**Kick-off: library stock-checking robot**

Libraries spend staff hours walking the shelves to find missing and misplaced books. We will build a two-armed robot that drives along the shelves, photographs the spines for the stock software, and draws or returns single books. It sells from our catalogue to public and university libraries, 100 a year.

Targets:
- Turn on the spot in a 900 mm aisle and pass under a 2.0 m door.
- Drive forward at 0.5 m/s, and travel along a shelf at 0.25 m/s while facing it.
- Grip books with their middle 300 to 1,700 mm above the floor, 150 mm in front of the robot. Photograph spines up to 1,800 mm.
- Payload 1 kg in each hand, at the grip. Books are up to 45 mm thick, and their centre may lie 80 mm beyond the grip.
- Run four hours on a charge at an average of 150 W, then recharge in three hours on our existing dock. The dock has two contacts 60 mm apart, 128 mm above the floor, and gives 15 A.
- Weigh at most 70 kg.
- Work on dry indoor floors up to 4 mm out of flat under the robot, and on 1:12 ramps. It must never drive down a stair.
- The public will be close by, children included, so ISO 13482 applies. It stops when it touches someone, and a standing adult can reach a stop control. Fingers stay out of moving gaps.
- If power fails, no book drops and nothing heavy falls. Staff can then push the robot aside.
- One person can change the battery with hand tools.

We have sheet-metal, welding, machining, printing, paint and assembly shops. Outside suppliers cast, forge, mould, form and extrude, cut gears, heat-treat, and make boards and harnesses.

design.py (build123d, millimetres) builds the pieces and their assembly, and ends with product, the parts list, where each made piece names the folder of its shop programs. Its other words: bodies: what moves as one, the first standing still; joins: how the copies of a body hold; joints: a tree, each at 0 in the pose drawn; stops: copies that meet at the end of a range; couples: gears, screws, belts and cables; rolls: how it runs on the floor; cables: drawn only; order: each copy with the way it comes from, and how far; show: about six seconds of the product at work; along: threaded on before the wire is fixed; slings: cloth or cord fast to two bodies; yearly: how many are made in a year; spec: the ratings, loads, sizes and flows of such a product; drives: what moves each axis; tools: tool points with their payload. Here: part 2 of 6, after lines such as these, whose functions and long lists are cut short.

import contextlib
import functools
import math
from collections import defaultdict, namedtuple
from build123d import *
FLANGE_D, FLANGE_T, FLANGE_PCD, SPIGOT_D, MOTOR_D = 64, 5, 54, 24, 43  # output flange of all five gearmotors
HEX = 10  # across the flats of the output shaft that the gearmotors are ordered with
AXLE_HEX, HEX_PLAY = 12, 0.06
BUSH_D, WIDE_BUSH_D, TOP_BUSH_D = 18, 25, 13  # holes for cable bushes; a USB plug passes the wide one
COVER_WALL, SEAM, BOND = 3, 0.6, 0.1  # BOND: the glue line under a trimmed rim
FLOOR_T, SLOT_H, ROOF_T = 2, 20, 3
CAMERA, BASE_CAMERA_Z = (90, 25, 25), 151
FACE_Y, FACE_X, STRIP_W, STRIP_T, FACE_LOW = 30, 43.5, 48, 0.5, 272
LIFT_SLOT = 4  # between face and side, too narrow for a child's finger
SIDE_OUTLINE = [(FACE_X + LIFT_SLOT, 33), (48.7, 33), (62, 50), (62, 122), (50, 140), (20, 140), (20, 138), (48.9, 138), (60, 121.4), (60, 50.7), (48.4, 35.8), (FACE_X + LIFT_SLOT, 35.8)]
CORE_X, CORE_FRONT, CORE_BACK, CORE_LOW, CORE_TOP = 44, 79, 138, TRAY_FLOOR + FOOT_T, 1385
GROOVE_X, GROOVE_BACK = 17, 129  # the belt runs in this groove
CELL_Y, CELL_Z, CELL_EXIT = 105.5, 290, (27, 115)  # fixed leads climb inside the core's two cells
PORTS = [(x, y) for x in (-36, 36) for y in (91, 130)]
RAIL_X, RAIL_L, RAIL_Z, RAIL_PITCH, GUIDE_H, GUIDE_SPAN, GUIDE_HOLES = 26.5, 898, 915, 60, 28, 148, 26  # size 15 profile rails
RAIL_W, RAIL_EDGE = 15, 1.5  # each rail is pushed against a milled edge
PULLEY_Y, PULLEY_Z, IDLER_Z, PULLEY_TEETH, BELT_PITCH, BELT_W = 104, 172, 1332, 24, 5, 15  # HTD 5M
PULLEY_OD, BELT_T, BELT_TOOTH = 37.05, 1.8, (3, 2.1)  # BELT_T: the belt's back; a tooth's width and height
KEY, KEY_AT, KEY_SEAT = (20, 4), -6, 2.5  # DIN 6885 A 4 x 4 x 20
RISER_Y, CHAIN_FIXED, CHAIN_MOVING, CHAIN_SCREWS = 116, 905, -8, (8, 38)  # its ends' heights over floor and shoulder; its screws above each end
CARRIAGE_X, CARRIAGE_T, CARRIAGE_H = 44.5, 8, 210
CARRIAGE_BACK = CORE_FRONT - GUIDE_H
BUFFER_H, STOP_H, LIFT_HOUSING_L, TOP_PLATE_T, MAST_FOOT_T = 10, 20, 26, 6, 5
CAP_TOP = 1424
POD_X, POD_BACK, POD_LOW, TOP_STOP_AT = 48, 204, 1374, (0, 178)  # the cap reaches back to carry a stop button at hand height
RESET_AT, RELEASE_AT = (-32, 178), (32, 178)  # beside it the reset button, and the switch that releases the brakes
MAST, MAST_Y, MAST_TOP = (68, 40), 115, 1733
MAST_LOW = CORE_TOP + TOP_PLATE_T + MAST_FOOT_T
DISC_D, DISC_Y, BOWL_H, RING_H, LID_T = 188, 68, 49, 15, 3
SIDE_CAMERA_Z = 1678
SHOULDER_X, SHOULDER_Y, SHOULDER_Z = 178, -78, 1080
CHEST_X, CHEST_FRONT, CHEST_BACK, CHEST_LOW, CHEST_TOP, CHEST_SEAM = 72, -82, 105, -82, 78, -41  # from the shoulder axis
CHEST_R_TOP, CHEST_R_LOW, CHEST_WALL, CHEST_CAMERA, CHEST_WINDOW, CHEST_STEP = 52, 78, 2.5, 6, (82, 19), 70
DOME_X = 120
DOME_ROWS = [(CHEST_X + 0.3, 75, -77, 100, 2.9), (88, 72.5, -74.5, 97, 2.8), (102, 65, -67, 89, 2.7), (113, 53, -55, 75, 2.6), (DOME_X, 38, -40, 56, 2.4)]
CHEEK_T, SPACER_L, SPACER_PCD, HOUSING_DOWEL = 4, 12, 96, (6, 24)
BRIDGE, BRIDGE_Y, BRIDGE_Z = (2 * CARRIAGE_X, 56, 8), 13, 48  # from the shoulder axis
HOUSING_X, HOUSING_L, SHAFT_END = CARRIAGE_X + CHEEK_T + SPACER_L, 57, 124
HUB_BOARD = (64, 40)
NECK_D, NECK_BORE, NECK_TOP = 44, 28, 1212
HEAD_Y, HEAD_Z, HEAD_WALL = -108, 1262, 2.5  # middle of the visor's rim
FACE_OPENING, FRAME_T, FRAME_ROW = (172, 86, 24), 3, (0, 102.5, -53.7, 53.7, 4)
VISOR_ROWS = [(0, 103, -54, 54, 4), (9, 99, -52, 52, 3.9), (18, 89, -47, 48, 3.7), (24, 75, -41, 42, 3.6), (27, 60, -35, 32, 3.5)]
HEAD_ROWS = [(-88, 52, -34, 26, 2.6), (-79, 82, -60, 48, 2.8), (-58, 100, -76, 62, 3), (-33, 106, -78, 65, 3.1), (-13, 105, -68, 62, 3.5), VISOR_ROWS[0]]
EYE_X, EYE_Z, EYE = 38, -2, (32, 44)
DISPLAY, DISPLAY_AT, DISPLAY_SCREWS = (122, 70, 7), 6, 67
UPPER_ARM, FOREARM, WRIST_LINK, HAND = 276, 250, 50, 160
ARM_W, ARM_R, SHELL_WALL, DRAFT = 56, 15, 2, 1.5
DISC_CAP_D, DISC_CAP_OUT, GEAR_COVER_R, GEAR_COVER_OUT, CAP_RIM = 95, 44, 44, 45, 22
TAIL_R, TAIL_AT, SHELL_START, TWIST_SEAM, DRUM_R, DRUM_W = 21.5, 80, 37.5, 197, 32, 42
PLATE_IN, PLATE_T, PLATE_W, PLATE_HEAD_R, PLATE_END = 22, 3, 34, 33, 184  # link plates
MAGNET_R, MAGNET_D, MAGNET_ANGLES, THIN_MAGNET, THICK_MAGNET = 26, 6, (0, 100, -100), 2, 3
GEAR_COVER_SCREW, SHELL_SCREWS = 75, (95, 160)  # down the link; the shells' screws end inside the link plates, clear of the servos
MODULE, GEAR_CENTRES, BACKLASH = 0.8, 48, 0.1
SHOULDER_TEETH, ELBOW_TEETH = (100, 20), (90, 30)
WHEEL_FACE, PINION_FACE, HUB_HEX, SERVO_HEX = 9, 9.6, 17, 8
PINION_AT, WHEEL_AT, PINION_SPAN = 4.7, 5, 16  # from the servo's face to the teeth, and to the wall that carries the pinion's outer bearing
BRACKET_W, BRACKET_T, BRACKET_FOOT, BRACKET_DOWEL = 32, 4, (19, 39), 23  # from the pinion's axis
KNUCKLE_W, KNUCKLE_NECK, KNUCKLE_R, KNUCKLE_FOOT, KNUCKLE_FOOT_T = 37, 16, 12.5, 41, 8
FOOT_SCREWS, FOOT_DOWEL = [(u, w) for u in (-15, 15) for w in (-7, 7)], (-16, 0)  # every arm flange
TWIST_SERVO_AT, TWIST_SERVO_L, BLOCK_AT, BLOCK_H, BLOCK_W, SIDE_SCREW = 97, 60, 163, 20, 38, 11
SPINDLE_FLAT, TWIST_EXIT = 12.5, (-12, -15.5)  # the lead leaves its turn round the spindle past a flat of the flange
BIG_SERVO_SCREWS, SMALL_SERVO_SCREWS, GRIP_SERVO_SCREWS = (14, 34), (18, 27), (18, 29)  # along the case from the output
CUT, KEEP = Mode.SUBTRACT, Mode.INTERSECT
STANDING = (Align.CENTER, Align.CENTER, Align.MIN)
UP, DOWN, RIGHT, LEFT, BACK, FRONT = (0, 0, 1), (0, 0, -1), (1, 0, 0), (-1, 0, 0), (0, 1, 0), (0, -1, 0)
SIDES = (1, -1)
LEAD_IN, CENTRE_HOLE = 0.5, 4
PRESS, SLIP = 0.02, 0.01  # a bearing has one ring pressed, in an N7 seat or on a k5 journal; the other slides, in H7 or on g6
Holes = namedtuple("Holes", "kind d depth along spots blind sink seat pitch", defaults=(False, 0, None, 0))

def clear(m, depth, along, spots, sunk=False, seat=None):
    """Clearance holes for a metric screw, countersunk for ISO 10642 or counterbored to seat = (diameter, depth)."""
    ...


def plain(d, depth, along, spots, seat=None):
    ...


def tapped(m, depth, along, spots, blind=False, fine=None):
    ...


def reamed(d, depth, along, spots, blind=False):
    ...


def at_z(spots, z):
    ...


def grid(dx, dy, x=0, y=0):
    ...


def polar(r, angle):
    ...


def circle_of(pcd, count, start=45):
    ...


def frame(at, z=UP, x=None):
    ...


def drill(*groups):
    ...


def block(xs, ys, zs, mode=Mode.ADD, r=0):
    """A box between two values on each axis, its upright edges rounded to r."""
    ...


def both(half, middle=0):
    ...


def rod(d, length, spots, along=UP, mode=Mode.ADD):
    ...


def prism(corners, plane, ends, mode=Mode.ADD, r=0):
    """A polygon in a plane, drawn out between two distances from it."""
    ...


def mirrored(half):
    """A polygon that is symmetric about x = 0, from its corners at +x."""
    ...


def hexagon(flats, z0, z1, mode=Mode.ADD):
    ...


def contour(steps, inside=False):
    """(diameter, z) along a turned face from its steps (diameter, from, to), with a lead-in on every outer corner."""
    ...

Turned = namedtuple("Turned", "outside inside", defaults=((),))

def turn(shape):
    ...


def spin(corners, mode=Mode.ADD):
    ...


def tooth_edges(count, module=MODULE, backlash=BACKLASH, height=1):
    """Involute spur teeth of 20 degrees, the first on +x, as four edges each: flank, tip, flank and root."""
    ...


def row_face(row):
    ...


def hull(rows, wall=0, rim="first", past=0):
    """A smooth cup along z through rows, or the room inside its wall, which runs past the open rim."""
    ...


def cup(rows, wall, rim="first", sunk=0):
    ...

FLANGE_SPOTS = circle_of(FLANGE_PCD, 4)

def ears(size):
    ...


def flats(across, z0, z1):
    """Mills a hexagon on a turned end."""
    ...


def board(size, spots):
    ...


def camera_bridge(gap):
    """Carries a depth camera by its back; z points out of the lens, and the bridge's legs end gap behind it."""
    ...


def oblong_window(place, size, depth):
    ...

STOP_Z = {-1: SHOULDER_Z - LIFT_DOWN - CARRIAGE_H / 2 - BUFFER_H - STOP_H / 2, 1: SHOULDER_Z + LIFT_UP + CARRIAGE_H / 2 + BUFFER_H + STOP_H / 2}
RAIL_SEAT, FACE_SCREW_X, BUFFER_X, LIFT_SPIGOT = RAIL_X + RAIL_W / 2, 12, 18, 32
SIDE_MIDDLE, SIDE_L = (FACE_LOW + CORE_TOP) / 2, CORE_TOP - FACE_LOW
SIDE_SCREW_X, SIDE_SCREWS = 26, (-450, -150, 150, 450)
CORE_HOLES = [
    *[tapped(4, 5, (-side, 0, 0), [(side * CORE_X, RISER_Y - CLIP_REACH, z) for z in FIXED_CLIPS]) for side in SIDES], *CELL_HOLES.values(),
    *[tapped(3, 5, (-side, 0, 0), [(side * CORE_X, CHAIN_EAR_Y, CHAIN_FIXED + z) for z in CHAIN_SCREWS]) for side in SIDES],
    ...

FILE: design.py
def core_section():
    """Two hollow cells with screw ports, joined behind the belt's groove."""
    cell = [(20, 85), (31, 85), (31, 96), (39, 96), (39, 125), (31, 125), (31, 134), (20, 134)]
    with BuildSketch() as section:
        Polygon(*mirrored([(GROOVE_X, GROOVE_BACK), (GROOVE_X, CORE_FRONT - RAIL_EDGE), (CORE_X, CORE_FRONT - RAIL_EDGE), (CORE_X, CORE_BACK)]), align=None)
        for side in SIDES:
            Polygon(*[(side * x, y) for x, y in cell][::side], align=None, mode=CUT)
        with Locations((0, (GROOVE_BACK + CORE_BACK) / 2)):
            Rectangle(2 * GROOVE_X - 2, 3.4, mode=CUT)
        fillet(section.vertices(), 1)
        with Locations(*PORTS):
            Circle(2.5, mode=CUT)
    return section.sketch


def make_column_core():
    with BuildPart() as core:
        extrude(Plane.XY.offset(CORE_LOW) * core_section(), amount=CORE_TOP - CORE_LOW, dir=UP)
        block(both(RAIL_SEAT), (CORE_FRONT - RAIL_EDGE, CORE_FRONT), (CORE_LOW, CORE_TOP), CUT)  # both rails' seats, milled in one set-up
        rod(LIFT_SPIGOT, 2 * CORE_X, [(-CORE_X, PULLEY_Y, PULLEY_Z)], RIGHT, CUT)  # bored through, it lines up both bearings
        drill(*CORE_HOLES)
    return core.part


FACE_OUTLINE = mirrored([(STRIP_W / 2 + 0.2, FACE_Y + STRIP_T), (STRIP_W / 2 + 0.2, FACE_Y), (FACE_X - 1.5, FACE_Y), (FACE_X, FACE_Y + 1.5), (FACE_X, FACE_Y + 8), (FACE_X - 3, FACE_Y + 8), (FACE_X - 3, FACE_Y + 3.5)])
FACE_HOLES = clear(3, 3, BACK, [(x, FACE_Y + STRIP_T, z) for x in both(FACE_SCREW_X) for z in STOP_Z.values()], sunk=True)


def make_column_face():
    with BuildPart() as face:
        prism(FACE_OUTLINE, Plane.XY, (FACE_LOW, CORE_TOP))
        drill(FACE_HOLES)
    return face.part


def make_bright_strip():
    with BuildPart() as strip:
        block(both(STRIP_W / 2), both(SIDE_L / 2), (0, STRIP_T))
        drill(plain(7, STRIP_T, UP, [(x, z - SIDE_MIDDLE, 0) for x, _, z in FACE_HOLES.spots]))  # the face comes off with the strip on it
    return strip.part


SIDE_HOLES = clear(3, 2, FRONT, [(SIDE_SCREW_X, CORE_BACK + 2, z) for z in SIDE_SCREWS])


def make_column_side():
    with BuildPart() as side:
        prism(SIDE_OUTLINE, Plane.XY, both(SIDE_L / 2))
        drill(SIDE_HOLES)
    return side.part


# Stop block: bridges the groove, carries the column's face, two buffers and a limit sensor; +z looks at the carriage.
BUFFER_Y = CARRIAGE_BACK - CARRIAGE_T / 2
STOP_FRONT = FACE_Y + 3.5
STOP_HOLES = {
    "core": clear(5, CORE_FRONT - STOP_FRONT, BACK, [(x, STOP_FRONT, 0) for x in both(RAIL_X)], seat=(10, 6)),
    "face": tapped(3, 9, BACK, [(x, STOP_FRONT, 0) for x in both(FACE_SCREW_X)], True),
    "buffers": tapped(4, STOP_H, DOWN, [(x, BUFFER_Y, STOP_H / 2) for x in both(BUFFER_X)]),
    "sensor": tapped(8, STOP_H, DOWN, [(0, BUFFER_Y, STOP_H / 2)], fine=1),
}
SENSOR_L, SENSOR_TAIL = 23, STOP_H / 2 - 1.5  # its eye stays 5.5 behind the buffers and stops the lift 9.5 before them


def make_stop_block():
    with BuildPart() as stop:
        block(both(RAIL_SEAT - 0.2), (STOP_FRONT, CORE_FRONT), both(STOP_H / 2))
        drill(*STOP_HOLES.values())
    return stop.part


# Lift drive: z runs outward from the core's side. Spigot for the core, seat for a 6001 bearing, pilot for the gearmotor.
LIFT_HOUSING = Turned([(LIFT_SPIGOT - 0.04, -3, 0), (FLANGE_D, 0, LIFT_HOUSING_L)], [(28 - PRESS, -3, 8), (SPIGOT_D, 8, LIFT_HOUSING_L)])
LIFT_HOUSING_HOLES = clear(4, LIFT_HOUSING_L, DOWN, at_z(FLANGE_SPOTS, LIFT_HOUSING_L))
LIFT_JOURNAL = CORE_X + 8
LIFT_SHAFT = Turned([(12 - SLIP, -LIFT_JOURNAL - 4, LIFT_JOURNAL), (16.5, LIFT_JOURNAL, LIFT_JOURNAL + 14)])  # it slides through both bearings and the pulley
LIFT_SHAFT_HOLE = Holes("plain", HEX, 11, DOWN, [(0, 0, LIFT_JOURNAL + 14)], True)
LIFT_GROOVE, LIFT_SOCKET_L = (11.5, -LIFT_JOURNAL - 1.6, -LIFT_JOURNAL - 0.5), 10  # DIN 471; 0.5 to spare for the extrusion's width
KEY_PLANE = Plane((6 - KEY_SEAT, 0, KEY_AT), UP, RIGHT)


def make_lift_housing():
    with BuildPart() as housing:
        turn(LIFT_HOUSING)
        drill(LIFT_HOUSING_HOLES)
    return housing.part


def groove(d, z0, z1):
    spin([(d / 2, z0), (d / 2 + 1, z0), (d / 2 + 1, z1), (d / 2, z1)], CUT)


def make_lift_shaft():
    with BuildPart() as shaft:
        turn(LIFT_SHAFT)
        groove(*LIFT_GROOVE)
        start = LIFT_SHAFT.outside[0][1]
        spin([(0, start), (CENTRE_HOLE / 2, start), (0, start + CENTRE_HOLE / 2)], CUT)
        with BuildSketch(KEY_PLANE):
            SlotOverall(*KEY)
        extrude(amount=KEY_SEAT, mode=CUT)
        drill(LIFT_SHAFT_HOLE)
        hexagon(HEX, LIFT_JOURNAL + 14 - LIFT_SOCKET_L, LIFT_JOURNAL + 14, CUT)
    return shaft.part


# Idler fork: origin on the idler's axis. A screw through the top plate draws it up and tensions the belt, 5 back or 8 on; a long key reaches it down the mast.
FORK_X, FORK_GAP, FORK_Y, FORK_LOW, FORK_CROTCH, FORK_TOP = 16, 11, 12, -12, 26, 42
FORK_OUTLINE = mirrored([(FORK_GAP, FORK_CROTCH), (FORK_GAP, FORK_LOW), (FORK_X, FORK_LOW), (FORK_X, FORK_TOP)])
FORK_HOLES = [tapped(6, FORK_TOP - FORK_CROTCH, DOWN, [(0, 0, FORK_TOP)]), *[reamed(8, FORK_X - FORK_GAP, (-side, 0, 0), [(side * FORK_X, 0, 0)]) for side in SIDES]]


def make_idler_fork():
    with BuildPart() as fork:
        prism(FORK_OUTLINE, Plane.XZ, both(FORK_Y))
        fillet(fork.edges().filter_by(Axis.Y).filter_by_position(Axis.Z, FORK_CROTCH - 1, FORK_CROTCH + 1), 5.5)
        drill(*FORK_HOLES)
    return fork.part


TOP_Z = CORE_TOP + TOP_PLATE_T
MAST_FOOT_SCREWS, CAP_SCREWS = [*grid(74, 0, y=70)[::2], *grid(78, 0, y=112)[::2]], [*grid(76, 0, y=82)[::2], *grid(81, 0, y=130)[::2]]
USB_HUB, USB_HUB_Y, USB_HUB_FOOT = (62, 26, 16), 47, 10
HUB_PORTS, MAST_INLETS = (-21, -7, 7, 21), both(13.5)  # two of its leads go into the mast by each inlet
TOP_HOLES = {
    "core": clear(6, TOP_PLATE_T, DOWN, at_z(PORTS, TOP_Z), sunk=True), "tension": clear(6, TOP_PLATE_T, DOWN, [(0, PULLEY_Y, TOP_Z)]),
    "cables": plain(TOP_BUSH_D, TOP_PLATE_T, DOWN, at_z([(0, BUFFER_Y), *mirrored([CELL_EXIT])], TOP_Z)),
    "mast": tapped(4, TOP_PLATE_T, DOWN, at_z(MAST_FOOT_SCREWS, TOP_Z)), "hub": tapped(3, TOP_PLATE_T, DOWN, [(x, USB_HUB_Y, TOP_Z) for x, _ in ears(USB_HUB)]),
}


def make_top_plate():
    with BuildPart() as top:
        block(both(CORE_X + 1), (STOP_FRONT, CORE_BACK - 0.5), (CORE_TOP, TOP_Z), r=3)
        drill(*TOP_HOLES.values())
    return top.part


MAST_PORTS = grid(MAST[0] - 12, MAST[1] - 12, y=MAST_Y)
MAST_FOOT_HOLES = {"top": clear(4, MAST_FOOT_T, DOWN, at_z(MAST_FOOT_SCREWS, MAST_LOW)), "mast": clear(4, MAST_FOOT_T, UP, at_z(MAST_PORTS, TOP_Z), sunk=True),
                   "cap": tapped(4, MAST_FOOT_T, DOWN, at_z(CAP_SCREWS, MAST_LOW))}


def make_mast_foot():
    with BuildPart() as foot:
        block(both(CORE_X + 1), (62, CORE_BACK - 0.5), (TOP_Z, MAST_LOW), r=3)
        block(both(13), (PULLEY_Y - 10, CELL_EXIT[1]), (TOP_Z, MAST_LOW), CUT, 3)
        block(both(CELL_EXIT[0] + 8.2), both(8.2, CELL_EXIT[1]), (TOP_Z, MAST_LOW), CUT, 8)
        drill(*MAST_FOOT_HOLES.values())
    return foot.part


CAP_HOLES = clear(4, CAP_TOP - MAST_LOW, DOWN, at_z(CAP_SCREWS, CAP_TOP), seat=(8.5, CAP_TOP - MAST_LOW - 4))
PLUG_Z = TOP_Z + USB_HUB_FOOT + USB_HUB[2] / 2
POD_FRONT, POD_SCREWS = CORE_BACK + 3, [(side * (POD_X - 6), y) for side in SIDES for y in (CORE_BACK + 9, POD_BACK - 6)]
POD_FLOOR_HOLES = plain(3.4, FLOOR_T, UP, at_z(POD_SCREWS, POD_LOW - FLOOR_T))


def make_top_cap():
    with BuildPart() as cap:
        block(both(60), (FACE_Y - 1, CORE_BACK + 5), (CORE_TOP + 1, CAP_TOP), r=8)
        block(both(POD_X), (POD_FRONT - 20, POD_BACK), (CORE_TOP + 1, CAP_TOP), r=6)
        fillet(cap.faces().sort_by(Axis.Z)[-1].edges(), 3)
        block(both(POD_X), (POD_FRONT, POD_BACK), (POD_LOW, CORE_TOP + 1), r=6)
        block(both(58), (FACE_Y + 1, POD_FRONT), (CORE_TOP, CAP_TOP - 2), CUT, 6)
        block(both(POD_X - 2), (POD_FRONT + 2, POD_BACK - 2), (POD_LOW, CAP_TOP - COVER_WALL), CUT, 4)
        block(both(15), both(3, POD_FRONT), (MAST_LOW, CAP_TOP - COVER_WALL), CUT)  # for the buttons' lead
        rod(12.5, CAP_TOP - MAST_LOW - 1, at_z(CAP_SCREWS, MAST_LOW))
        rod(9, 14, at_z(POD_SCREWS, POD_LOW))
        block(both(MAST[0] / 2 + 0.5), both(MAST[1] / 2 + 0.5, MAST_Y), (MAST_LOW, CAP_TOP), CUT, 4)
        block((-61, -57), both(8.5, USB_HUB_Y), both(5, PLUG_Z), CUT)
        drill(CAP_HOLES, plain(2.2, 10, UP, at_z(POD_SCREWS, POD_LOW)), *[plain(d, COVER_WALL, DOWN, at_z([spot], CAP_TOP)) for d, spot in ((22.3, TOP_STOP_AT), (16.2, RESET_AT), (16.2, RELEASE_AT))])
    return cap.part


def make_pod_floor():
    with BuildPart() as floor:
        block(both(POD_X), (POD_FRONT, POD_BACK), (POD_LOW - FLOOR_T, POD_LOW), r=6)
        drill(POD_FLOOR_HOLES)
    return floor.part


# Carriage: z = 0 at the shoulder's height.
CARRIAGE_FRONT = CARRIAGE_BACK - CARRIAGE_T
GUIDES = grid(2 * RAIL_X, GUIDE_SPAN)
CHEEK_SCREWS, CLAMP_SCREWS, CLAMP_MOUNT = (-45, -15, 15, 45), grid(24, 50), grid(20, 50)
BELT_BACK = PULLEY_Y - PULLEY_OD / 2 - BELT_T
CARRIAGE_HOLES = {
    "guides": clear(4, CARRIAGE_T, BACK, [(x, CARRIAGE_FRONT, z) for gx, gz in GUIDES for x, z in grid(GUIDE_HOLES, GUIDE_HOLES, gx, gz)]),
    "clamp": clear(4, CARRIAGE_T, BACK, [(x, CARRIAGE_FRONT, z) for x, z in CLAMP_MOUNT]),
    **{f"cheek {side}": tapped(4, 10, (-side, 0, 0), [(side * CARRIAGE_X, BUFFER_Y, z) for z in CHEEK_SCREWS], True) for side in SIDES},
}


def make_carriage_plate():
    with BuildPart() as plate:
        block(both(CARRIAGE_X), (CARRIAGE_FRONT, CARRIAGE_BACK), both(CARRIAGE_H / 2))
        drill(*CARRIAGE_HOLES.values())
    return plate.part


# The belt's two ends lie in the clamp's channel, each with seven teeth in the cap's grooves; the screws draw the cap down on the channel's rims.
# The loop is closed on the bench, and goes into the core's groove with both pulleys in it.
CLAMP_X, CLAMP_Z, CLAMP_CAP_T, CLAMP_TOP, CHANNEL_X = 16, 35, 6, BELT_BACK + BELT_T, BELT_W / 2 + 0.5
CLAMP_HOLES = {"carriage": tapped(4, 11, BACK, [(x, CARRIAGE_BACK, z) for x, z in CLAMP_MOUNT], True), "cap": tapped(3, 8, FRONT, [(x, CLAMP_TOP, z) for x, z in CLAMP_SCREWS], True)}
CLAMP_CAP_HOLES = clear(3, CLAMP_CAP_T, UP, at_z(CLAMP_SCREWS, -CLAMP_CAP_T))
CLAMP_GROOVES = [BELT_PITCH * (k + 0.5) for k in range(-7, 7)]


def make_belt_clamp():
    with BuildPart() as clamp:
        block(both(CLAMP_X), (CARRIAGE_BACK, CLAMP_TOP), both(CLAMP_Z))
        block(both(CHANNEL_X), (BELT_BACK, CLAMP_TOP), both(CLAMP_Z), CUT)
        drill(*CLAMP_HOLES.values())
    return clamp.part


def make_clamp_cap():
    wide, deep = BELT_TOOTH
    with BuildPart() as cutter:
        with BuildSketch(Plane.XY.offset(-deep)):
            SlotCenterToCenter(BELT_W, wide)
        extrude(amount=deep + 1)
        fillet(cutter.edges().group_by(Axis.Z)[0], wide / 2 - 0.05)
    with BuildPart() as cap:
        block(both(CLAMP_X), both(CLAMP_Z + 1), (-CLAMP_CAP_T, 0), r=2)
        with Locations(*[(0, y) for y in CLAMP_GROOVES]):
            add(cutter.part, mode=CUT)
        drill(CLAMP_CAP_HOLES)
    return cap.part


SIDE_CAMERA_SCREWS, MAST_WALL, TONGUE_X, TONGUE_DOWN = [(0, z) for z in both(20)], 2.5, 19, 10
TONGUE_HOLES = plain(3.4, MAST_WALL, BACK, [(x, MAST_Y - MAST[1] / 2, MAST_TOP - TONGUE_DOWN) for x in both(TONGUE_X)])
MAST_HOLES = [tapped(4, 14, UP, at_z(MAST_PORTS, MAST_LOW), True), tapped(4, 14, DOWN, at_z(MAST_PORTS, MAST_TOP), True), TONGUE_HOLES,
              tapped(2.5, MAST_WALL, RIGHT, [(-MAST[0] / 2, MAST_Y, SIDE_CAMERA_Z + z) for _, z in SIDE_CAMERA_SCREWS]), plain(13, MAST_WALL, RIGHT, [(-MAST[0] / 2, MAST_Y, SIDE_CAMERA_Z)]),
              plain(BUSH_D, MAST_WALL, BACK, [(x, MAST_Y - MAST[1] / 2, PLUG_Z) for x in MAST_INLETS]), plain(BUSH_D, MAST_WALL, FRONT, [(0, MAST_Y + MAST[1] / 2, PLUG_Z)])]  # the leads' holes pass their plugs


def mast_section():
    with BuildSketch() as section:
        with Locations((0, MAST_Y)):
            RectangleRounded(*MAST, 4)
            Rectangle(MAST[0] - 2 * MAST_WALL, MAST[1] - 20, mode=CUT)
            Rectangle(MAST[0] - 20, MAST[1] - 2 * MAST_WALL, mode=CUT)
        fillet([v for v in section.vertices() if abs(v.X) < MAST[0] / 2 - 1 and abs(v.Y - MAST_Y) < MAST[1] / 2 - 1], 2)
        with Locations(*MAST_PORTS):
            Circle(1.65, mode=CUT)
    return section.sketch


def make_mast():
    with BuildPart() as mast:
        extrude(Plane.XY.offset(MAST_LOW) * mast_section(), amount=MAST_TOP - MAST_LOW, dir=UP)
        drill(*MAST_HOLES)
    return mast.part


# Camera disc: origin in the middle of its underside.
BOWL_FLOOR, LID_SCREWS, LAMP_SCREWS, LAMP_Z = 4, circle_of(110, 4), circle_of(150, 3, 90), BOWL_H + 3
BOWL_HOLES = clear(4, BOWL_FLOOR, DOWN, [(x, y - DISC_Y, BOWL_FLOOR) for x, y in MAST_PORTS])
LID_HOLES = plain(3.4, LID_T, DOWN, at_z(LID_SCREWS, BOWL_H + RING_H + LID_T))
LENS_BOSS, LENS_BOSS_D = frame((0, 18 - DISC_D / 2, 17), (0, -1, -0.6), RIGHT), 40


def make_disc_bowl():
    r = DISC_D / 2
    with BuildPart() as bowl:
        spin([(0, 0), (r, 0), (r, BOWL_H), (0, BOWL_H)])
        fillet(bowl.edges().filter_by(GeomType.CIRCLE).sort_by(Axis.Z)[0], 10)
        spin([(r - 17, 0), (r - 13, 0), (r - 14, 1.2), (r - 16, 1.2)], CUT)  # shallow groove in the underside, inside the rim
        with Locations(LENS_BOSS):
            rod(LENS_BOSS_D, 26, [(0, 0, -6)])
        spin([(0, BOWL_FLOOR), (r - 9, BOWL_FLOOR), (r - 2.5, 9.5), (r - 2.5, BOWL_H), (0, BOWL_H)], CUT)
        with Locations(LENS_BOSS):
            rod(26, 24, [(0, 0, -5)])
            rod(20, 40, [(0, 0, -15)], mode=CUT)
        for spots, top in ((LID_SCREWS, BOWL_H + RING_H), (LAMP_SCREWS, LAMP_Z)):
            rod(8, top - 1, at_z(spots, 1))
            drill(plain(2.2, 11, DOWN, at_z(spots, top)))
        wall = MAST_Y - DISC_Y - MAST[1] / 2 + MAST_WALL + 0.2
        for x in both(TONGUE_X):  # two tongues locate it in the mast
            block(both(3.5, x), (wall, wall + 8), (-TONGUE_DOWN - 5, 0), r=1.5)
            drill(plain(2.2, 8, BACK, [(x, wall, -TONGUE_DOWN)]))
        drill(BOWL_HOLES, plain(30, BOWL_FLOOR, UP, [(0, MAST_Y - DISC_Y, 0)]))  # for the cable, and the key that tensions the belt
    return bowl.part


def make_light_ring():
    r = DISC_D / 2
    with BuildPart() as ring:
        spin([(r, 0), (r - 1, RING_H), (r - 5, RING_H), (r - 5, -3), (r - 2.8, -3), (r - 2.8, 0)])
    return ring.part


def make_disc_lid():
    with BuildPart() as lid:
        rod(DISC_D - 1, LID_T, [(0, 0, BOWL_H + RING_H)])
        drill(LID_HOLES)
    return lid.part


# ================================================================ torso; origin on the shoulder axis unless said otherwise
# Cheek: x points to the rear and y up.
SPACERS = circle_of(SPACER_PCD, 4)
BRIDGE_SCREWS = both(20)
CHEEK_BACK = CARRIAGE_BACK + 2.5 - SHOULDER_Y
CHEEK_NECK, CHEEK_NECK_T = both(6, FACE_Y + 3 - SHOULDER_Y), LIFT_SLOT - 2  # where it runs in the lift's slot, with 1 to spare on each side
CHEEK_NOTCH, CHEEK_NOTCH_AT, CHEEK_NOTCH_W = 90, 57, 10  # the leads cross the slot in the lower one, bedded in silicone
CHEEK_CHAIN_SCREWS = sorted({side * (CHAIN_MOVING + z) for z in CHAIN_SCREWS for side in SIDES})  # one cheek serves both sides
CHEEK_HOLES = {
    "carriage": clear(4, CHEEK_T, DOWN, [(BUFFER_Y - SHOULDER_Y, z, CHEEK_T) for z in CHEEK_SCREWS]),
    "bridges": clear(4, CHEEK_T, DOWN, [(BRIDGE_Y + y, side * BRIDGE_Z, CHEEK_T) for y in BRIDGE_SCREWS for side in SIDES]),
    "servo": clear(3, CHEEK_T, DOWN, [(GEAR_CENTRES + along, across, CHEEK_T) for along in BIG_SERVO_SCREWS for across in both(SIDE_SCREW)]),
    "cable": plain(28, CHEEK_T, DOWN, [(0, 0, CHEEK_T)]), "chain": tapped(3, CHEEK_T, DOWN, [(BUFFER_Y - SHOULDER_Y, z, CHEEK_T) for z in CHEEK_CHAIN_SCREWS]),
    "housing": tapped(4, CHEEK_T, DOWN, at_z(SPACERS, CHEEK_T)), "dowels": reamed(HOUSING_DOWEL[0], CHEEK_T, DOWN, [(BRIDGE_Y, z, CHEEK_T) for z in both(BRIDGE_Z)]),
}
PINION_SEAT, PINION_RIM, FLANGE_SEAT = 21 - PRESS, 1.1, 24  # F6801 bearing. Its ring stands proud of plate or cheek, and is the servo's pilot


def bearing_seat(d, at, z0, z1, mouth):
    """A bore with a lead-in at the end that mouth points to."""
    r, (z, inward) = d / 2, (z1, -LEAD_IN) if mouth > 0 else (z0, LEAD_IN)
    rod(d, z1 - z0, [(*at, z0)], mode=CUT)
    with Locations(frame((*at, z), (0, 0, inward))):
        Cone(r + LEAD_IN, r, LEAD_IN, align=STANDING, mode=CUT)


def make_torso_cheek():
    with BuildPart() as cheek:
        prism([(-46, -46), (-24, -69), (CHEEK_BACK, -69), (CHEEK_BACK, 69), (-24, 69), (-46, 46)], Plane.XY, (0, CHEEK_T), r=4)
        for y in both(CHEEK_NOTCH_AT):
            block((CHEEK_NOTCH, CHEEK_BACK + 5), both(CHEEK_NOTCH_W / 2, y), (0, CHEEK_T), CUT, 3)
        block(CHEEK_NECK, both(70), (CHEEK_NECK_T, CHEEK_T), CUT)
        drill(*CHEEK_HOLES.values())
        rod(FLANGE_SEAT, CHEEK_T - PLATE_T, [(GEAR_CENTRES, 0, PLATE_T)], mode=CUT)
        bearing_seat(PINION_SEAT, (GEAR_CENTRES, 0), 0, PLATE_T, 1)
    return cheek.part


NECK_SCREWS, HUB_BOARD_SCREWS, CHEST_SCREWS = circle_of(36, 4), grid(HUB_BOARD[0] - 8, HUB_BOARD[1] - 8), grid(40, 47)
BRIDGE_HOLES = {
    "neck": clear(4, BRIDGE[2], UP, at_z(NECK_SCREWS, -BRIDGE[2] / 2)), "cable": plain(BUSH_D, BRIDGE[2], DOWN, [(0, 0, BRIDGE[2] / 2)]),
    "board and chest": tapped(3, BRIDGE[2], DOWN, at_z(HUB_BOARD_SCREWS + CHEST_SCREWS, BRIDGE[2] / 2)),
    **{f"cheek {side}": tapped(4, 10, (-side, 0, 0), [(side * CARRIAGE_X, y, 0) for y in BRIDGE_SCREWS], True) for side in SIDES},
}


def make_torso_bridge():
    with BuildPart() as bridge:
        Box(*BRIDGE)
        drill(*BRIDGE_HOLES.values())
    return bridge.part


def make_hub_board():
    return board(HUB_BOARD, HUB_BOARD_SCREWS)


# Shoulder pitch: z runs outward from the housing's inner face. Seats for two 40 x 52 x 7 bearings, and for the pinion's outer one; two dowels set it on the cheek.
# The wheel clamps both inner rings through the spacer. The shaft is short and the inner seat deep by SHAFT_SHORT, so the screws' force stays off the balls.
SHAFT_SHORT, HOUSING_FLANGE_T = 0.2, 6
SHOULDER_HOUSING = Turned([(124, 0, HOUSING_FLANGE_T), (70, HOUSING_FLANGE_T, HOUSING_L)], [(52 - PRESS, 0, 7 + SHAFT_SHORT), (49, 7 + SHAFT_SHORT, HOUSING_L - 7), (52 - PRESS, HOUSING_L - 7, HOUSING_L)])
DOME_SCREWS = circle_of(62, 3, 90)
SHOULDER_HOUSING_HOLES = {"cheek": clear(4, HOUSING_FLANGE_T, DOWN, at_z(SPACERS, HOUSING_FLANGE_T)), "dome": tapped(3, 8, DOWN, at_z(DOME_SCREWS, HOUSING_L), True),
                          "dowels": reamed(HOUSING_DOWEL[0], HOUSING_FLANGE_T, UP, [(x, BRIDGE_Y, 0) for x in both(BRIDGE_Z)])}
SHAFT_L, SHAFT_BORE = SHAFT_END - HOUSING_X, 24
SHOULDER_SHAFT = Turned([(40 - SLIP, SHAFT_SHORT, HOUSING_L), (43, HOUSING_L, SHAFT_L)], [(SHAFT_BORE, SHAFT_SHORT, SHAFT_L)])
SHOULDER_SPACER = Turned([(44, 7, HOUSING_L - 7)], [(40.1, 7, HOUSING_L - 7)])
PITCH_WHEEL_SCREWS, PITCH_WHEEL_DOWELS = circle_of(32, 6, 0), circle_of(32, 2, 90)
SHOULDER_SHAFT_HOLES = [tapped(4, 12, UP, at_z(PITCH_WHEEL_SCREWS, SHAFT_SHORT), True), reamed(4, 6, UP, at_z(PITCH_WHEEL_DOWELS, SHAFT_SHORT), True),
                        tapped(4, 10, DOWN, at_z(FOOT_SCREWS, SHAFT_L), True), reamed(4, 6, DOWN, at_z([FOOT_DOWEL], SHAFT_L), True)]
PITCH_TEETH_AT = WHEEL_AT - PINION_SPAN
PITCH_WHEEL = Turned([((SHOULDER_TEETH[0] + 2) * MODULE, PITCH_TEETH_AT, PITCH_TEETH_AT + WHEEL_FACE), (43, PITCH_TEETH_AT + WHEEL_FACE, 0), (SHAFT_BORE - 0.04, 0, 3)], [(BUSH_D, PITCH_TEETH_AT, 3)])
PITCH_WHEEL_HOLES = {"screws": clear(4, -PITCH_TEETH_AT, UP, at_z(PITCH_WHEEL_SCREWS, PITCH_TEETH_AT), seat=(8, 4.5)), "dowels": reamed(4, -PITCH_TEETH_AT, UP, at_z(PITCH_WHEEL_DOWELS, PITCH_TEETH_AT)),
                     "lightening": plain(12, WHEEL_FACE, UP, at_z(circle_of(57, 12, 15), PITCH_TEETH_AT))}


def make_shoulder_housing():
    with BuildPart() as housing:
        turn(SHOULDER_HOUSING)
        bearing_seat(PINION_SEAT, (0, GEAR_CENTRES), 0, HOUSING_FLANGE_T, -1)
        drill(*SHOULDER_HOUSING_HOLES.values())
    return housing.part


def make_shoulder_spacer():
    with BuildPart() as spacer:
        turn(SHOULDER_SPACER)
    return spacer.part


def make_shoulder_shaft():
    with BuildPart() as shaft:
        turn(SHOULDER_SHAFT)
        drill(*SHOULDER_SHAFT_HOLES)
    return shaft.part


def hob(count, z0, z1):
    with BuildSketch(Plane.XY.offset(z0)) as gaps:
        Circle(count * MODULE / 2 + 3)
        add(Face(Wire(tooth_edges(count))), mode=CUT)
    extrude(gaps.sketch, amount=z1 - z0, dir=UP, mode=CUT)


def make_pitch_wheel():
    with BuildPart() as wheel:
        turn(PITCH_WHEEL)
        drill(*PITCH_WHEEL_HOLES.values())
        hob(SHOULDER_TEETH[0], *PITCH_WHEEL.outside[0][1:])
    return wheel.part


CHEST_LENS = frame((0, CHEST_FRONT + 5.5, CHEST_CAMERA), FRONT, RIGHT)
BRIDGE_FACE = BRIDGE_Z + BRIDGE[2] / 2
CHEST_HOLES = {side: clear(3, abs(z) - BRIDGE_FACE, (0, 0, -side), [(x, y + BRIDGE_Y, z) for x, y in CHEST_SCREWS], seat=(6.2, abs(z) - BRIDGE_FACE - 4)) for side, z in ((1, CHEST_TOP), (-1, CHEST_LOW))}


def chest_profile(inset):
    with BuildSketch(Plane.YZ) as profile:
        Polygon((CHEST_FRONT + inset, CHEST_LOW + inset), (CHEST_BACK + inset, CHEST_LOW + inset), (CHEST_BACK + inset, CHEST_TOP - inset), (CHEST_FRONT + inset, CHEST_TOP - inset), align=None)
        low, top = profile.vertices().group_by(Axis.X)[0].sort_by(Axis.Y)
        fillet(low, CHEST_R_LOW - inset)
        fillet(profile.vertices().sort_by_distance(top)[0], CHEST_R_TOP - inset)
    return profile.sketch

def chest(side_of_seam):
    """One half of the white middle: a wrapped wall, side rims behind the domes, and four bosses onto a bridge. The seam steps up behind the domes."""
    gap, roof = side_of_seam * SEAM / 2, CHEST_TOP - CHEST_WALL - SEAM * (side_of_seam < 0)
    seam = [(-100, CHEST_SEAM + gap), (CHEST_STEP - gap, CHEST_SEAM + gap), (CHEST_STEP - gap, roof), (120, roof)]
    extrude(chest_profile(0), amount=CHEST_X, both=True)
    extrude(chest_profile(CHEST_WALL), amount=CHEST_X - 2, both=True, mode=CUT)
    _, high, front, rear, n = DOME_ROWS[0]
    extrude(frame((0, 0, 0), RIGHT, DOWN) * row_face((0, high - 4, front + 4, rear - 4, n)), amount=CHEST_X + 1, both=True, mode=CUT)
    prism([*seam, (120, side_of_seam * 100), (-100, side_of_seam * 100)], Plane.YZ, both(80), KEEP)
    holes = CHEST_HOLES[side_of_seam]
    rod(10, holes.depth - 1.5, [(x, y, side_of_seam * BRIDGE_FACE) for x, y, _ in holes.spots], (0, 0, side_of_seam))
    drill(holes)


def make_upper_chest():
    with BuildPart() as upper:
        chest(1)
        add(CHEST_LENS * camera_bridge(-4))
        block((CHEST_X - 3, CHEST_X), (CHEST_FRONT + 5.2, CHEST_FRONT + 15), both(CAMERA[1] / 2 + 0.4, CHEST_CAMERA), CUT)  # the camera slides in here
        oblong_window(CHEST_LENS, CHEST_WINDOW, 7)
        rod(NECK_D + 2, 10, [(0, BRIDGE_Y, CHEST_TOP - 8)], mode=CUT)
    return upper.part


def make_lower_chest():
    with BuildPart() as lower:
        chest(-1)
        block(both(CHEST_X + 1), (CHEST_BACK - 26, CHEST_BACK), (CHEST_LOW - 9, CHEST_LOW + 1), r=2)  # ledge at the column
        block(both(CHEST_X - 3), (CHEST_BACK - 23, CHEST_BACK - 3), (CHEST_LOW - 6.5, CHEST_LOW + 4), CUT)
        with BuildSketch(Plane.XY.offset(CHEST_LOW)):  # seam of a small cover in the underside
            with Locations((0, CHEST_BACK - 44)):
                Rectangle(54, 28)
                Rectangle(54 - 2 * SEAM, 28 - 2 * SEAM, mode=CUT)
        extrude(amount=SEAM, mode=CUT)
        for side in SIDES:  # back walls beside the column
            block((side * (CARRIAGE_X + CHEEK_T + 1), side * CHEST_X), (CHEST_BACK - CHEST_WALL, CHEST_BACK), (CHEST_LOW, CHEST_TOP - CHEST_WALL - SEAM))
    return lower.part


def make_strip_wiper():
    with BuildPart() as wiper:
        prism([(0, 0), (0, -24), (-4, -24), (-14, 0)], Plane.YZ, both(STRIP_W / 2))
        block(both(STRIP_W / 2 - 2), (-5, 0), (-16, -2), CUT)
    return wiper.part


DOME_WALL = DOME_X - HOUSING_X - HOUSING_L
DOME_HOLES = {"housing": clear(3, DOME_WALL, DOWN, at_z(DOME_SCREWS, DOME_X)), "shaft": plain(48, DOME_WALL, DOWN, [(0, 0, DOME_X)])}


def make_shoulder_dome():
    with BuildPart() as dome:
        cup(DOME_ROWS, DOME_WALL)
        drill(*DOME_HOLES.values())
    return dome.part


# ================================================================ head; origin in the middle of the visor's rim, z forward and y up
NECK_LOW = SHOULDER_Z + BRIDGE_FACE
NECK = Turned([(NECK_D, 0, NECK_TOP - NECK_LOW)], [(NECK_BORE, 0, NECK_TOP - NECK_LOW)])
NECK_AT, NECK_PINS = HEAD_Y - SHOULDER_Y - BRIDGE_Y, (4.5, 13)  # behind the rim; the head's screws under the neck's top
NECK_HOLES = [tapped(4, 10, UP, at_z(NECK_SCREWS, 0), True), tapped(4, (NECK_D - NECK_BORE) / 2 + 1, FRONT, [(0, NECK_D / 2, NECK_TOP - NECK_LOW - z) for z in NECK_PINS])]
HEAD_HOLES = clear(4, 30, UP, [(0, NECK_TOP - HEAD_Z - z, NECK_AT - NECK_D / 2 - 24) for z in NECK_PINS], seat=(7.6, 20))
HEAD_BACK, SPEAKER_D, MIC = HEAD_ROWS[0][0] + HEAD_WALL, 40, frame((-62, -63.5, -17), (0, -1, 0), RIGHT)


def make_neck():
    with BuildPart() as neck:
        turn(NECK)
        drill(*NECK_HOLES)
    return neck.part


VISOR_MAGNETS = grid(186, 32)


def magnet_holes(z0, z1):
    rod(MAGNET_D + 0.2, z1 - z0, at_z(VISOR_MAGNETS, z0), mode=CUT)


def make_visor_frame():
    """Behind the smoked visor it masks all but the display."""
    with BuildPart() as rim:
        extrude(row_face(FRAME_ROW), amount=FRAME_T, dir=UP)
        block(both(DISPLAY[0] / 2 + 0.5), both(DISPLAY[1] / 2 + 0.5, EYE_Z), (0, FRAME_T), CUT)
        block(both(DISPLAY_SCREWS + 5), both(6.5, EYE_Z), (0, FRAME_T), CUT, 2)
        magnet_holes(0, FRAME_T)
    return rim.part


def make_head_shell():
    top = NECK_TOP - HEAD_Z
    with BuildPart() as head:
        add(hull(HEAD_ROWS, 0, "last"))
        with BuildPart(mode=CUT):
            add(hull(HEAD_ROWS, HEAD_WALL, "last", 1))
            block(both(120), both(90), (-HEAD_WALL, 2), CUT)  # leaves a rim for the visor's frame
        block(both(FACE_OPENING[0] / 2), both(FACE_OPENING[1] / 2), (-HEAD_WALL - 0.5, 0), CUT, FACE_OPENING[2])
        magnet_holes(-HEAD_WALL - 0.5, 0)
        rod(NECK_D + 8, 28, [(0, top + 3, NECK_AT)], FRONT)  # socket for the neck
        block(both(5), (top - 18, top + 3), (NECK_AT - NECK_D / 2 - 4, NECK_AT - 20))
        rod(NECK_D + 0.3, 50, [(0, top, NECK_AT)], FRONT, CUT)
        rod(NECK_BORE, 4, [(0, top, NECK_AT)], BACK, CUT)
        for x in both(DISPLAY_SCREWS):  # posts for the display
            rod(9, DISPLAY_AT + 82, [(x, EYE_Z, -82)])
            drill(plain(2.2, 10, DOWN, [(x, EYE_Z, DISPLAY_AT)]))
        rod(SPEAKER_D + 4, 4, [(0, 0, HEAD_BACK - 0.5)])
        rod(SPEAKER_D + 0.3, 5, [(0, 0, HEAD_BACK)], mode=CUT)
        drill(HEAD_HOLES, plain(3, HEAD_WALL + 1, DOWN, at_z([(0, 0), *circle_of(13, 6), *circle_of(26, 12)], HEAD_BACK + 0.5)))
        with Locations(MIC):
            rod(10, 8, [(0, 0, -8)])
            drill(plain(2.5, 20, UP, [(0, 0, -8)], seat=(6.2, 3)))
    return head.part


def make_visor():
    with BuildPart() as visor:
        cup(VISOR_ROWS, HEAD_WALL)
        block(both(120), both(90), (-1, FRAME_T + BOND), CUT)
    return visor.part


# ================================================================ arm links
# Upper arm and forearm are one module: origin on its hinge, y along the hinge toward the gears, the link running down -z.
PLATE_OUT = PLATE_IN + PLATE_T
MAGNETS = [polar(MAGNET_R, 90 + angle) for angle in MAGNET_ANGLES]
BLOCK_SCREWS = (BLOCK_AT + 5, BLOCK_AT + BLOCK_H - 5)
TWIST_SERVO_SCREW = TWIST_SERVO_AT + 45
PLATE_SEAT = 37 + PRESS  # the F6805 bearing slides in, with retaining compound
FRAME_SCREWS = (*[GEAR_CENTRES + along for along in BIG_SERVO_SCREWS], TWIST_SERVO_SCREW, *BLOCK_SCREWS)
PLATE_HOLES = {
    "frame": clear(3, PLATE_T, DOWN, [(u, -down, PLATE_T) for u in both(SIDE_SCREW) for down in FRAME_SCREWS], sunk=True),
    "shells": tapped(3, PLATE_T, DOWN, [(0, -down, PLATE_T) for down in SHELL_SCREWS]), "magnets": plain(MAGNET_D + 0.2, PLATE_T, DOWN, at_z(MAGNETS, PLATE_T)),
    "dowels": reamed(3, PLATE_T, DOWN, [(u, -GEAR_CENTRES - BRACKET_DOWEL, PLATE_T) for u in both(SIDE_SCREW)]),
}
PLATE_SEATS = {PLATE_SEAT: (0, 0), PINION_SEAT: (0, -GEAR_CENTRES)}


def link_plate_outline():
    with BuildSketch() as outline:
        Circle(PLATE_HEAD_R)
        Rectangle(PLATE_W, PLATE_END, align=(Align.CENTER, Align.MAX))
        fillet(outline.vertices().filter_by_position(Axis.Y, -200, -10), 3)
        with Locations((0, -118)):
            SlotOverall(32, 16, rotation=90, mode=CUT)
    return outline.sketch


def make_link_plate():
    with BuildPart() as plate:
        extrude(link_plate_outline(), amount=PLATE_T)
        for d, at in PLATE_SEATS.items():
            bearing_seat(d, at, 0, PLATE_T, 1)
        drill(*PLATE_HOLES.values())
    return plate.part


# Pinion bracket: origin on the servo's face and axis, x down the link. It stands on the link plate on two dowels and carries the pinion's outer bearing.
BRACKET_TOP = PINION_SPAN + BRACKET_T
BRACKET_HOLES = {"servo": clear(3, BRACKET_TOP - PLATE_T, DOWN, [(BIG_SERVO_SCREWS[1], y, BRACKET_TOP) for y in both(SIDE_SCREW)], seat=(6, 6)),
                 "cover": tapped(3, 8, DOWN, [(GEAR_COVER_SCREW - GEAR_CENTRES, 0, BRACKET_TOP)], True), "dowels": reamed(3, 6, UP, [(BRACKET_DOWEL, y, PLATE_T) for y in both(SIDE_SCREW)], True)}


def bracket_outline():
    with BuildSketch() as outline:
        Rectangle(BRACKET_FOOT[1], BRACKET_W, align=(Align.MIN, Align.CENTER))
        fillet(outline.vertices().group_by(Axis.X)[-1], 5)
        Circle(BRACKET_W / 2)
    return outline.sketch


def make_pinion_bracket():
    with BuildPart() as bracket:
        extrude(Pos(0, 0, PLATE_T) * bracket_outline(), amount=BRACKET_TOP - PLATE_T)
        block((-BRACKET_W, BRACKET_FOOT[0]), both(BRACKET_W), (PLATE_T, PINION_SPAN), CUT)
        bearing_seat(PINION_SEAT, (0, 0), PINION_SPAN, BRACKET_TOP, -1)
        drill(*BRACKET_HOLES.values())
    return bracket.part


BLOCK_SEAT, BLOCK_CORNER = 32 - PRESS, 3  # two F6804 bearings


def between_plates(width):
    """The section of what lies between a link's plates, its corners cut back for the shells."""
    return mirrored([(width / 2 - BLOCK_CORNER, -PLATE_IN), (width / 2, BLOCK_CORNER - PLATE_IN), (width / 2, PLATE_IN - BLOCK_CORNER), (width / 2 - BLOCK_CORNER, PLATE_IN)])


BLOCK_OUTLINE = between_plates(BLOCK_W)
BLOCK_HOLES = [tapped(3, 5.8, (0, -side, 0), [(u, side * PLATE_IN, BLOCK_AT - down) for u in both(SIDE_SCREW) for down in BLOCK_SCREWS], True) for side in SIDES]


def make_twist_block():
    with BuildPart() as bearing_block:
        prism(BLOCK_OUTLINE, Plane.XY, (-BLOCK_H, 0))
        spin([(0, 0), (0, -BLOCK_H), *[(d / 2, z) for d, z in contour([(BLOCK_SEAT, -BLOCK_H, 0)], True)]], CUT)
        drill(*BLOCK_HOLES)
    return bearing_block.part


# Spindle: z = 0 on its flange's face, at the twist seam.
RIM = 1.5  # flange of a flanged bearing
SPINDLE_L, SPINDLE_SHOULDER = TWIST_SEAM - TWIST_SERVO_AT - TWIST_SERVO_L - 1, TWIST_SEAM - BLOCK_AT - BLOCK_H - RIM
SPINDLE = Turned([(KNUCKLE_FOOT, 0, 6), (23, 6, SPINDLE_SHOULDER), (20 - SLIP, SPINDLE_SHOULDER, SPINDLE_L)], [(HEX, 0, SPINDLE_L)])
SPINDLE_GROOVE = (19, TWIST_SEAM - BLOCK_AT + RIM, TWIST_SEAM - BLOCK_AT + RIM + 1.3)  # DIN 471
SPINDLE_HOLES = [tapped(4, 6, UP, at_z(FOOT_SCREWS, 0)), reamed(4, 6, UP, at_z([FOOT_DOWEL], 0))]


def make_spindle():
    with BuildPart() as spindle:
        turn(SPINDLE)
        groove(*SPINDLE_GROOVE)
        hexagon(HEX, 0, SPINDLE_L, CUT)
        block(both(KNUCKLE_FOOT), (-SPINDLE_FLAT, -KNUCKLE_FOOT), SPINDLE.outside[0][1:], CUT)
        drill(*SPINDLE_HOLES)
    return spindle.part


SHOULDER_KNUCKLE, ELBOW_KNUCKLE = SHOULDER_X - SHAFT_END, UPPER_ARM - TWIST_SEAM
COVER_SCREW, DRUM_HOLE = 15, 42  # under a knuckle's foot; round the hinge's bearings
HUB_MOUTH, LEAD_SLOT = 20.6, 7  # lead-in round the hexagon's corners; a lead with its plugs on is laid sideways into the foot's slot
KNUCKLE_SLOTS = {SHOULDER_KNUCKLE: ((7, 0), 0, 20), ELBOW_KNUCKLE: (TWIST_EXIT, -90, 12)}  # inner end, the way out, depth


def knuckle_holes(length):
    under = length - KNUCKLE_FOOT_T
    return {"foot": clear(4, KNUCKLE_FOOT_T, UP, at_z(FOOT_SCREWS, under)), "dowel": reamed(4, KNUCKLE_FOOT_T, DOWN, at_z([FOOT_DOWEL], length)),
            "hub": plain(HUB_HEX, KNUCKLE_W, FRONT, [(0, KNUCKLE_W / 2, 0)]),
            **{f"cover {side}": tapped(3, 8, (0, -side, 0), [(0, side * KNUCKLE_W / 2, length - COVER_SCREW)], True) for side in SIDES}}


def knuckle_outline(length):
    with BuildSketch() as outline:
        Polygon(*mirrored([(KNUCKLE_NECK / 2, 0), (KNUCKLE_NECK / 2, length - KNUCKLE_FOOT_T), (KNUCKLE_FOOT / 2, length - KNUCKLE_FOOT_T), (KNUCKLE_FOOT / 2, length)]), align=None)
        Circle(KNUCKLE_R)
        fillet([v for v in outline.vertices() if abs(abs(v.X) - KNUCKLE_NECK / 2) < 0.01 and 1 < v.Y < KNUCKLE_R], 6)
        fillet([v for v in outline.vertices() if abs(abs(v.X) - KNUCKLE_NECK / 2) < 0.01 and v.Y > length / 2], 3.2)
    return outline.sketch


def knuckle_slot(length):
    end, way, _ = KNUCKLE_SLOTS[length]
    with BuildSketch(Plane.XY.offset(length)) as slot:
        SlotCenterPoint(Vector(end) + Vector(polar(10, way)), end, LEAD_SLOT)
    return slot.sketch


def knuckle(length):
    """The fixed half of a hinge: a foot for the flange before it, and a hub with a hexagon for the gear wheel."""
    with BuildPart() as piece:
        extrude(Plane.XZ * knuckle_outline(length), amount=KNUCKLE_W / 2, both=True)
        drill(*knuckle_holes(length).values())
        prism(circle_of(HUB_HEX / math.cos(math.pi / 6), 6, 0), Plane.XZ, both(KNUCKLE_W / 2), CUT)
        with Locations(*[frame((0, side * KNUCKLE_W / 2, 0), (0, -side, 0)) for side in SIDES]):
            Cone(HUB_MOUTH / 2, HUB_HEX / 2, (HUB_MOUTH - HUB_HEX) / 2, align=STANDING, mode=CUT)
        extrude(knuckle_slot(length), amount=KNUCKLE_SLOTS[length][2], dir=DOWN, mode=CUT)
    return piece.part


def make_shoulder_knuckle():
    return knuckle(SHOULDER_KNUCKLE)


def make_elbow_knuckle():
    return knuckle(ELBOW_KNUCKLE)


# Hinge wheel and trunnion: z = 0 on the knuckle's side; each has one F6805 bearing pressed on before it goes in.
JOURNAL_L, TEETH_AT, HUB_HEX_L = PLATE_OUT + RIM - KNUCKLE_W / 2, PLATE_IN + WHEEL_AT - KNUCKLE_W / 2, 12
HINGE_WHEEL_HOLE = tapped(6, 13, UP, [(0, 0, -HUB_HEX_L)], True)
TRUNNION = Turned([(HUB_HEX - 0.04, -10, 0), (25 + PRESS / 2, 0, JOURNAL_L), (28, JOURNAL_L, JOURNAL_L + 3)])
TRUNNION_HOLE = clear(6, JOURNAL_L + 13, DOWN, [(0, 0, JOURNAL_L + 3)], seat=(11, 6.5))


def hinge_blank(count):
    return Turned([(19.4, -HUB_HEX_L, 0), (25 + PRESS / 2, 0, JOURNAL_L), (28, JOURNAL_L, TEETH_AT), ((count + 2) * MODULE, TEETH_AT, TEETH_AT + WHEEL_FACE)])


def lightening(count):
    d, pcd, holes = {SHOULDER_TEETH[0]: (18, 50, 7), ELBOW_TEETH[0]: (16, 46, 7)}[count]
    return plain(d, WHEEL_FACE, UP, at_z(circle_of(pcd, holes), TEETH_AT))


def hinge_wheel(count):
    with BuildPart() as wheel:
        turn(hinge_blank(count))
        flats(HUB_HEX - HEX_PLAY, -HUB_HEX_L, 0)
        drill(HINGE_WHEEL_HOLE, lightening(count))
        hob(count, TEETH_AT, TEETH_AT + WHEEL_FACE)
    return wheel.part


def make_roll_wheel():
    return hinge_wheel(SHOULDER_TEETH[0])


def make_elbow_wheel():
    return hinge_wheel(ELBOW_TEETH[0])


def make_trunnion():
    with BuildPart() as trunnion:
        turn(TRUNNION)
        drill(TRUNNION_HOLE)
    return trunnion.part


# Pinion: z = 0 on the servo's face. It runs between two F6801 bearings, so that the servo's hexagon carries torque only.
PINION_TEETH = PINION_AT, PINION_AT + PINION_FACE
PINION_JOURNALS = (PLATE_T + PINION_RIM - 4.9, PLATE_T + PINION_RIM), (PINION_SPAN - PINION_RIM - 0.1, PINION_SPAN - PINION_RIM + 4.9)
PINION_ENDS, PINION_JOURNAL = (PINION_JOURNALS[0][0], PINION_JOURNALS[1][1]), 12 - SLIP


def pinion_blank(count):
    inner, outer = PINION_JOURNALS
    return Turned([(PINION_JOURNAL, *inner), (13.4, inner[1], PINION_TEETH[0]), ((count + 2) * MODULE, *PINION_TEETH), (13.4, PINION_TEETH[1], outer[0]), (PINION_JOURNAL, *outer)], [(SERVO_HEX, *PINION_ENDS)])


def pinion(count):
    with BuildPart() as piece:
        turn(pinion_blank(count))
        hexagon(SERVO_HEX, *PINION_ENDS, CUT)
        hob(count, *PINION_TEETH)
    return piece.part


def make_shoulder_pinion():
    return pinion(SHOULDER_TEETH[1])


def make_elbow_pinion():
    return pinion(ELBOW_TEETH[1])


# Moulded link covers: z points out of the mould along the hinge, from the link's middle; the link runs down -y.
def lean(height, angle=DRAFT):
    return height * math.tan(math.radians(angle))


def trough(inset, ys):
    """Half of the arm's rounded square section, its sides leaning in by one degree."""
    half, top = ARM_W / 2 - inset, ARM_W / 2 - inset
    with BuildPart() as piece:
        prism(mirrored([(half, 0), (half - lean(top, 1), top)]), Plane.XZ, (-ys[0], -ys[1]))
        fillet(piece.edges().filter_by(Axis.Y).group_by(Axis.Z)[-1], ARM_R - inset)
    return piece.part


def shell_plan(inset, start, end):
    """The link's outline with its mitred top corners, drafted."""
    mitre = SHELL_START - 19.5 + inset * math.sqrt(2)
    with BuildSketch() as plan:
        Polygon(*mirrored([(40, -end), (40, -40 - mitre), (start - mitre, -start)]), align=None)
    return Solid.extrude_taper(plan.sketch.face(), Vector(0, 0, ARM_W / 2 + 1), 1)


SHELL_HOLES = clear(3, ARM_W / 2 - PLATE_OUT, DOWN, [(0, -down, ARM_W / 2) for down in SHELL_SCREWS], sunk=True)


def shell_form(drive):
    """A link shell before it is hollowed."""
    with BuildPart() as form:
        add(trough(0, (0, -TWIST_SEAM)))
        add(shell_plan(0, SHELL_START, TWIST_SEAM - SEAM), mode=KEEP)
        if drive:  # notch for the gears and the pinion's bracket
            block(both(BRACKET_W / 2 + 2), (-GEAR_CENTRES - BRACKET_FOOT[1] - 1, 0), (ARM_W / 2 - 4, ARM_W / 2), CUT, 7)
        drill(SHELL_HOLES)
    return form.part


def link_shell(drive):
    """It is open toward the hinge, where the lead comes in along the servo's channel."""
    with BuildPart() as room:
        add(trough(SHELL_WALL, (0, -TWIST_SEAM - 1)))
        add(shell_plan(-SHELL_WALL, SHELL_START - 2, TWIST_SEAM - SEAM - SHELL_WALL), mode=KEEP)
        rod(ARM_W - 2 * SHELL_WALL - 1, 10, [(0, 8 - TWIST_SEAM, 0)], FRONT)  # the end wall opens round the spindle and its cable
        rod(10, 2, [(x, y, PLATE_OUT) for x, y, _ in SHELL_HOLES.spots], mode=CUT)  # pads on the link plate
    with BuildPart() as shell:
        add(shell_form(drive))
        add(room.part, mode=CUT)
    return shell.part


def make_drive_shell():
    return link_shell(True)


def make_idler_shell():
    return link_shell(False)


def magnet_post(spot, root):
    """Hollow; it stands on the link plate, and its magnet reaches into the plate's hole, up to the magnet there."""
    seat, r = PLATE_IN + THIN_MAGNET + THICK_MAGNET, MAGNET_D / 2 + 0.1
    with BuildPart() as piece:
        spin([(r, PLATE_OUT), (4.2, PLATE_OUT), (4.45, root), (2.35, root), (2.6, seat), (r, seat)])
    return Pos(*spot) * piece.part


def disc_form(inset=0):
    r, top = DISC_CAP_D / 2 - inset, DISC_CAP_OUT - inset
    with BuildPart() as form:
        spin([(0, CAP_RIM), (r, CAP_RIM), (r - lean(top - CAP_RIM), top), (0, top)])
        fillet(form.edges().filter_by(GeomType.CIRCLE).sort_by(Axis.Z)[-1], 3 - inset)
    return form.part


def make_joint_disc():
    roof = DISC_CAP_OUT - SHELL_WALL
    with BuildPart() as disc:
        add(disc_form())
        add(disc_form(SHELL_WALL), mode=CUT)
        add(trough(-0.3, (-20, -DISC_CAP_D)), mode=CUT)
        add([magnet_post(spot, roof) for spot in MAGNETS])
    return disc.part


GEAR_COVER_HOLE = clear(3, GEAR_COVER_OUT - PLATE_IN - BRACKET_TOP, DOWN, [(0, -GEAR_COVER_SCREW, GEAR_COVER_OUT)], sunk=True)


def gear_cover_form(inset=0):
    r, tail = GEAR_COVER_R - inset, TAIL_R - inset
    touch = -math.degrees(math.asin((r - tail) / TAIL_AT))
    (x0, y0), (x1, y1) = polar(r, touch), polar(tail, touch)
    with BuildPart() as form:
        with BuildSketch(Plane.XY.offset(CAP_RIM)):
            with BuildLine():
                ThreePointArc((x0, y0), (0, r), (-x0, y0))
                Line((-x0, y0), (-x1, y1 - TAIL_AT))
                ThreePointArc((-x1, y1 - TAIL_AT), (0, -TAIL_AT - tail), (x1, y1 - TAIL_AT))
                Line((x1, y1 - TAIL_AT), (x0, y0))
            make_face()
        extrude(amount=GEAR_COVER_OUT - inset - CAP_RIM, taper=DRAFT)
        fillet(form.edges().group_by(Axis.Z)[-1], 5 - inset)
        if inset:  # pad on the pinion's bracket
            rod(10, 2, [(0, -GEAR_COVER_SCREW, PLATE_IN + BRACKET_TOP)], mode=CUT)
        else:
            drill(GEAR_COVER_HOLE)
    return form.part


def make_gear_cover():
    with BuildPart() as cover:
        add(gear_cover_form())
        add(gear_cover_form(SHELL_WALL), mode=CUT)
        add(trough(-0.3, (-20, -TAIL_AT - 30)), mode=CUT)
    return cover.part


# Knuckle covers: origin on the hinge, +z toward the flange.
def cover_holes(length):
    return [clear(3, (DRUM_W - KNUCKLE_W) / 2, (0, -side, 0), [(0, side * DRUM_W / 2, length - COVER_SCREW)], sunk=True) for side in SIDES]


SLIT_Y, SLIT_W = -14, 7.5


def cable_slit(start, end):
    """The arc in a drum through which the arm's cable passes to the next link."""
    prism([(0, 0), *[polar(60, start + (end - start) * k / 4) for k in range(5)]], Plane.XZ, both(SLIT_W / 2, -SLIT_Y), CUT)
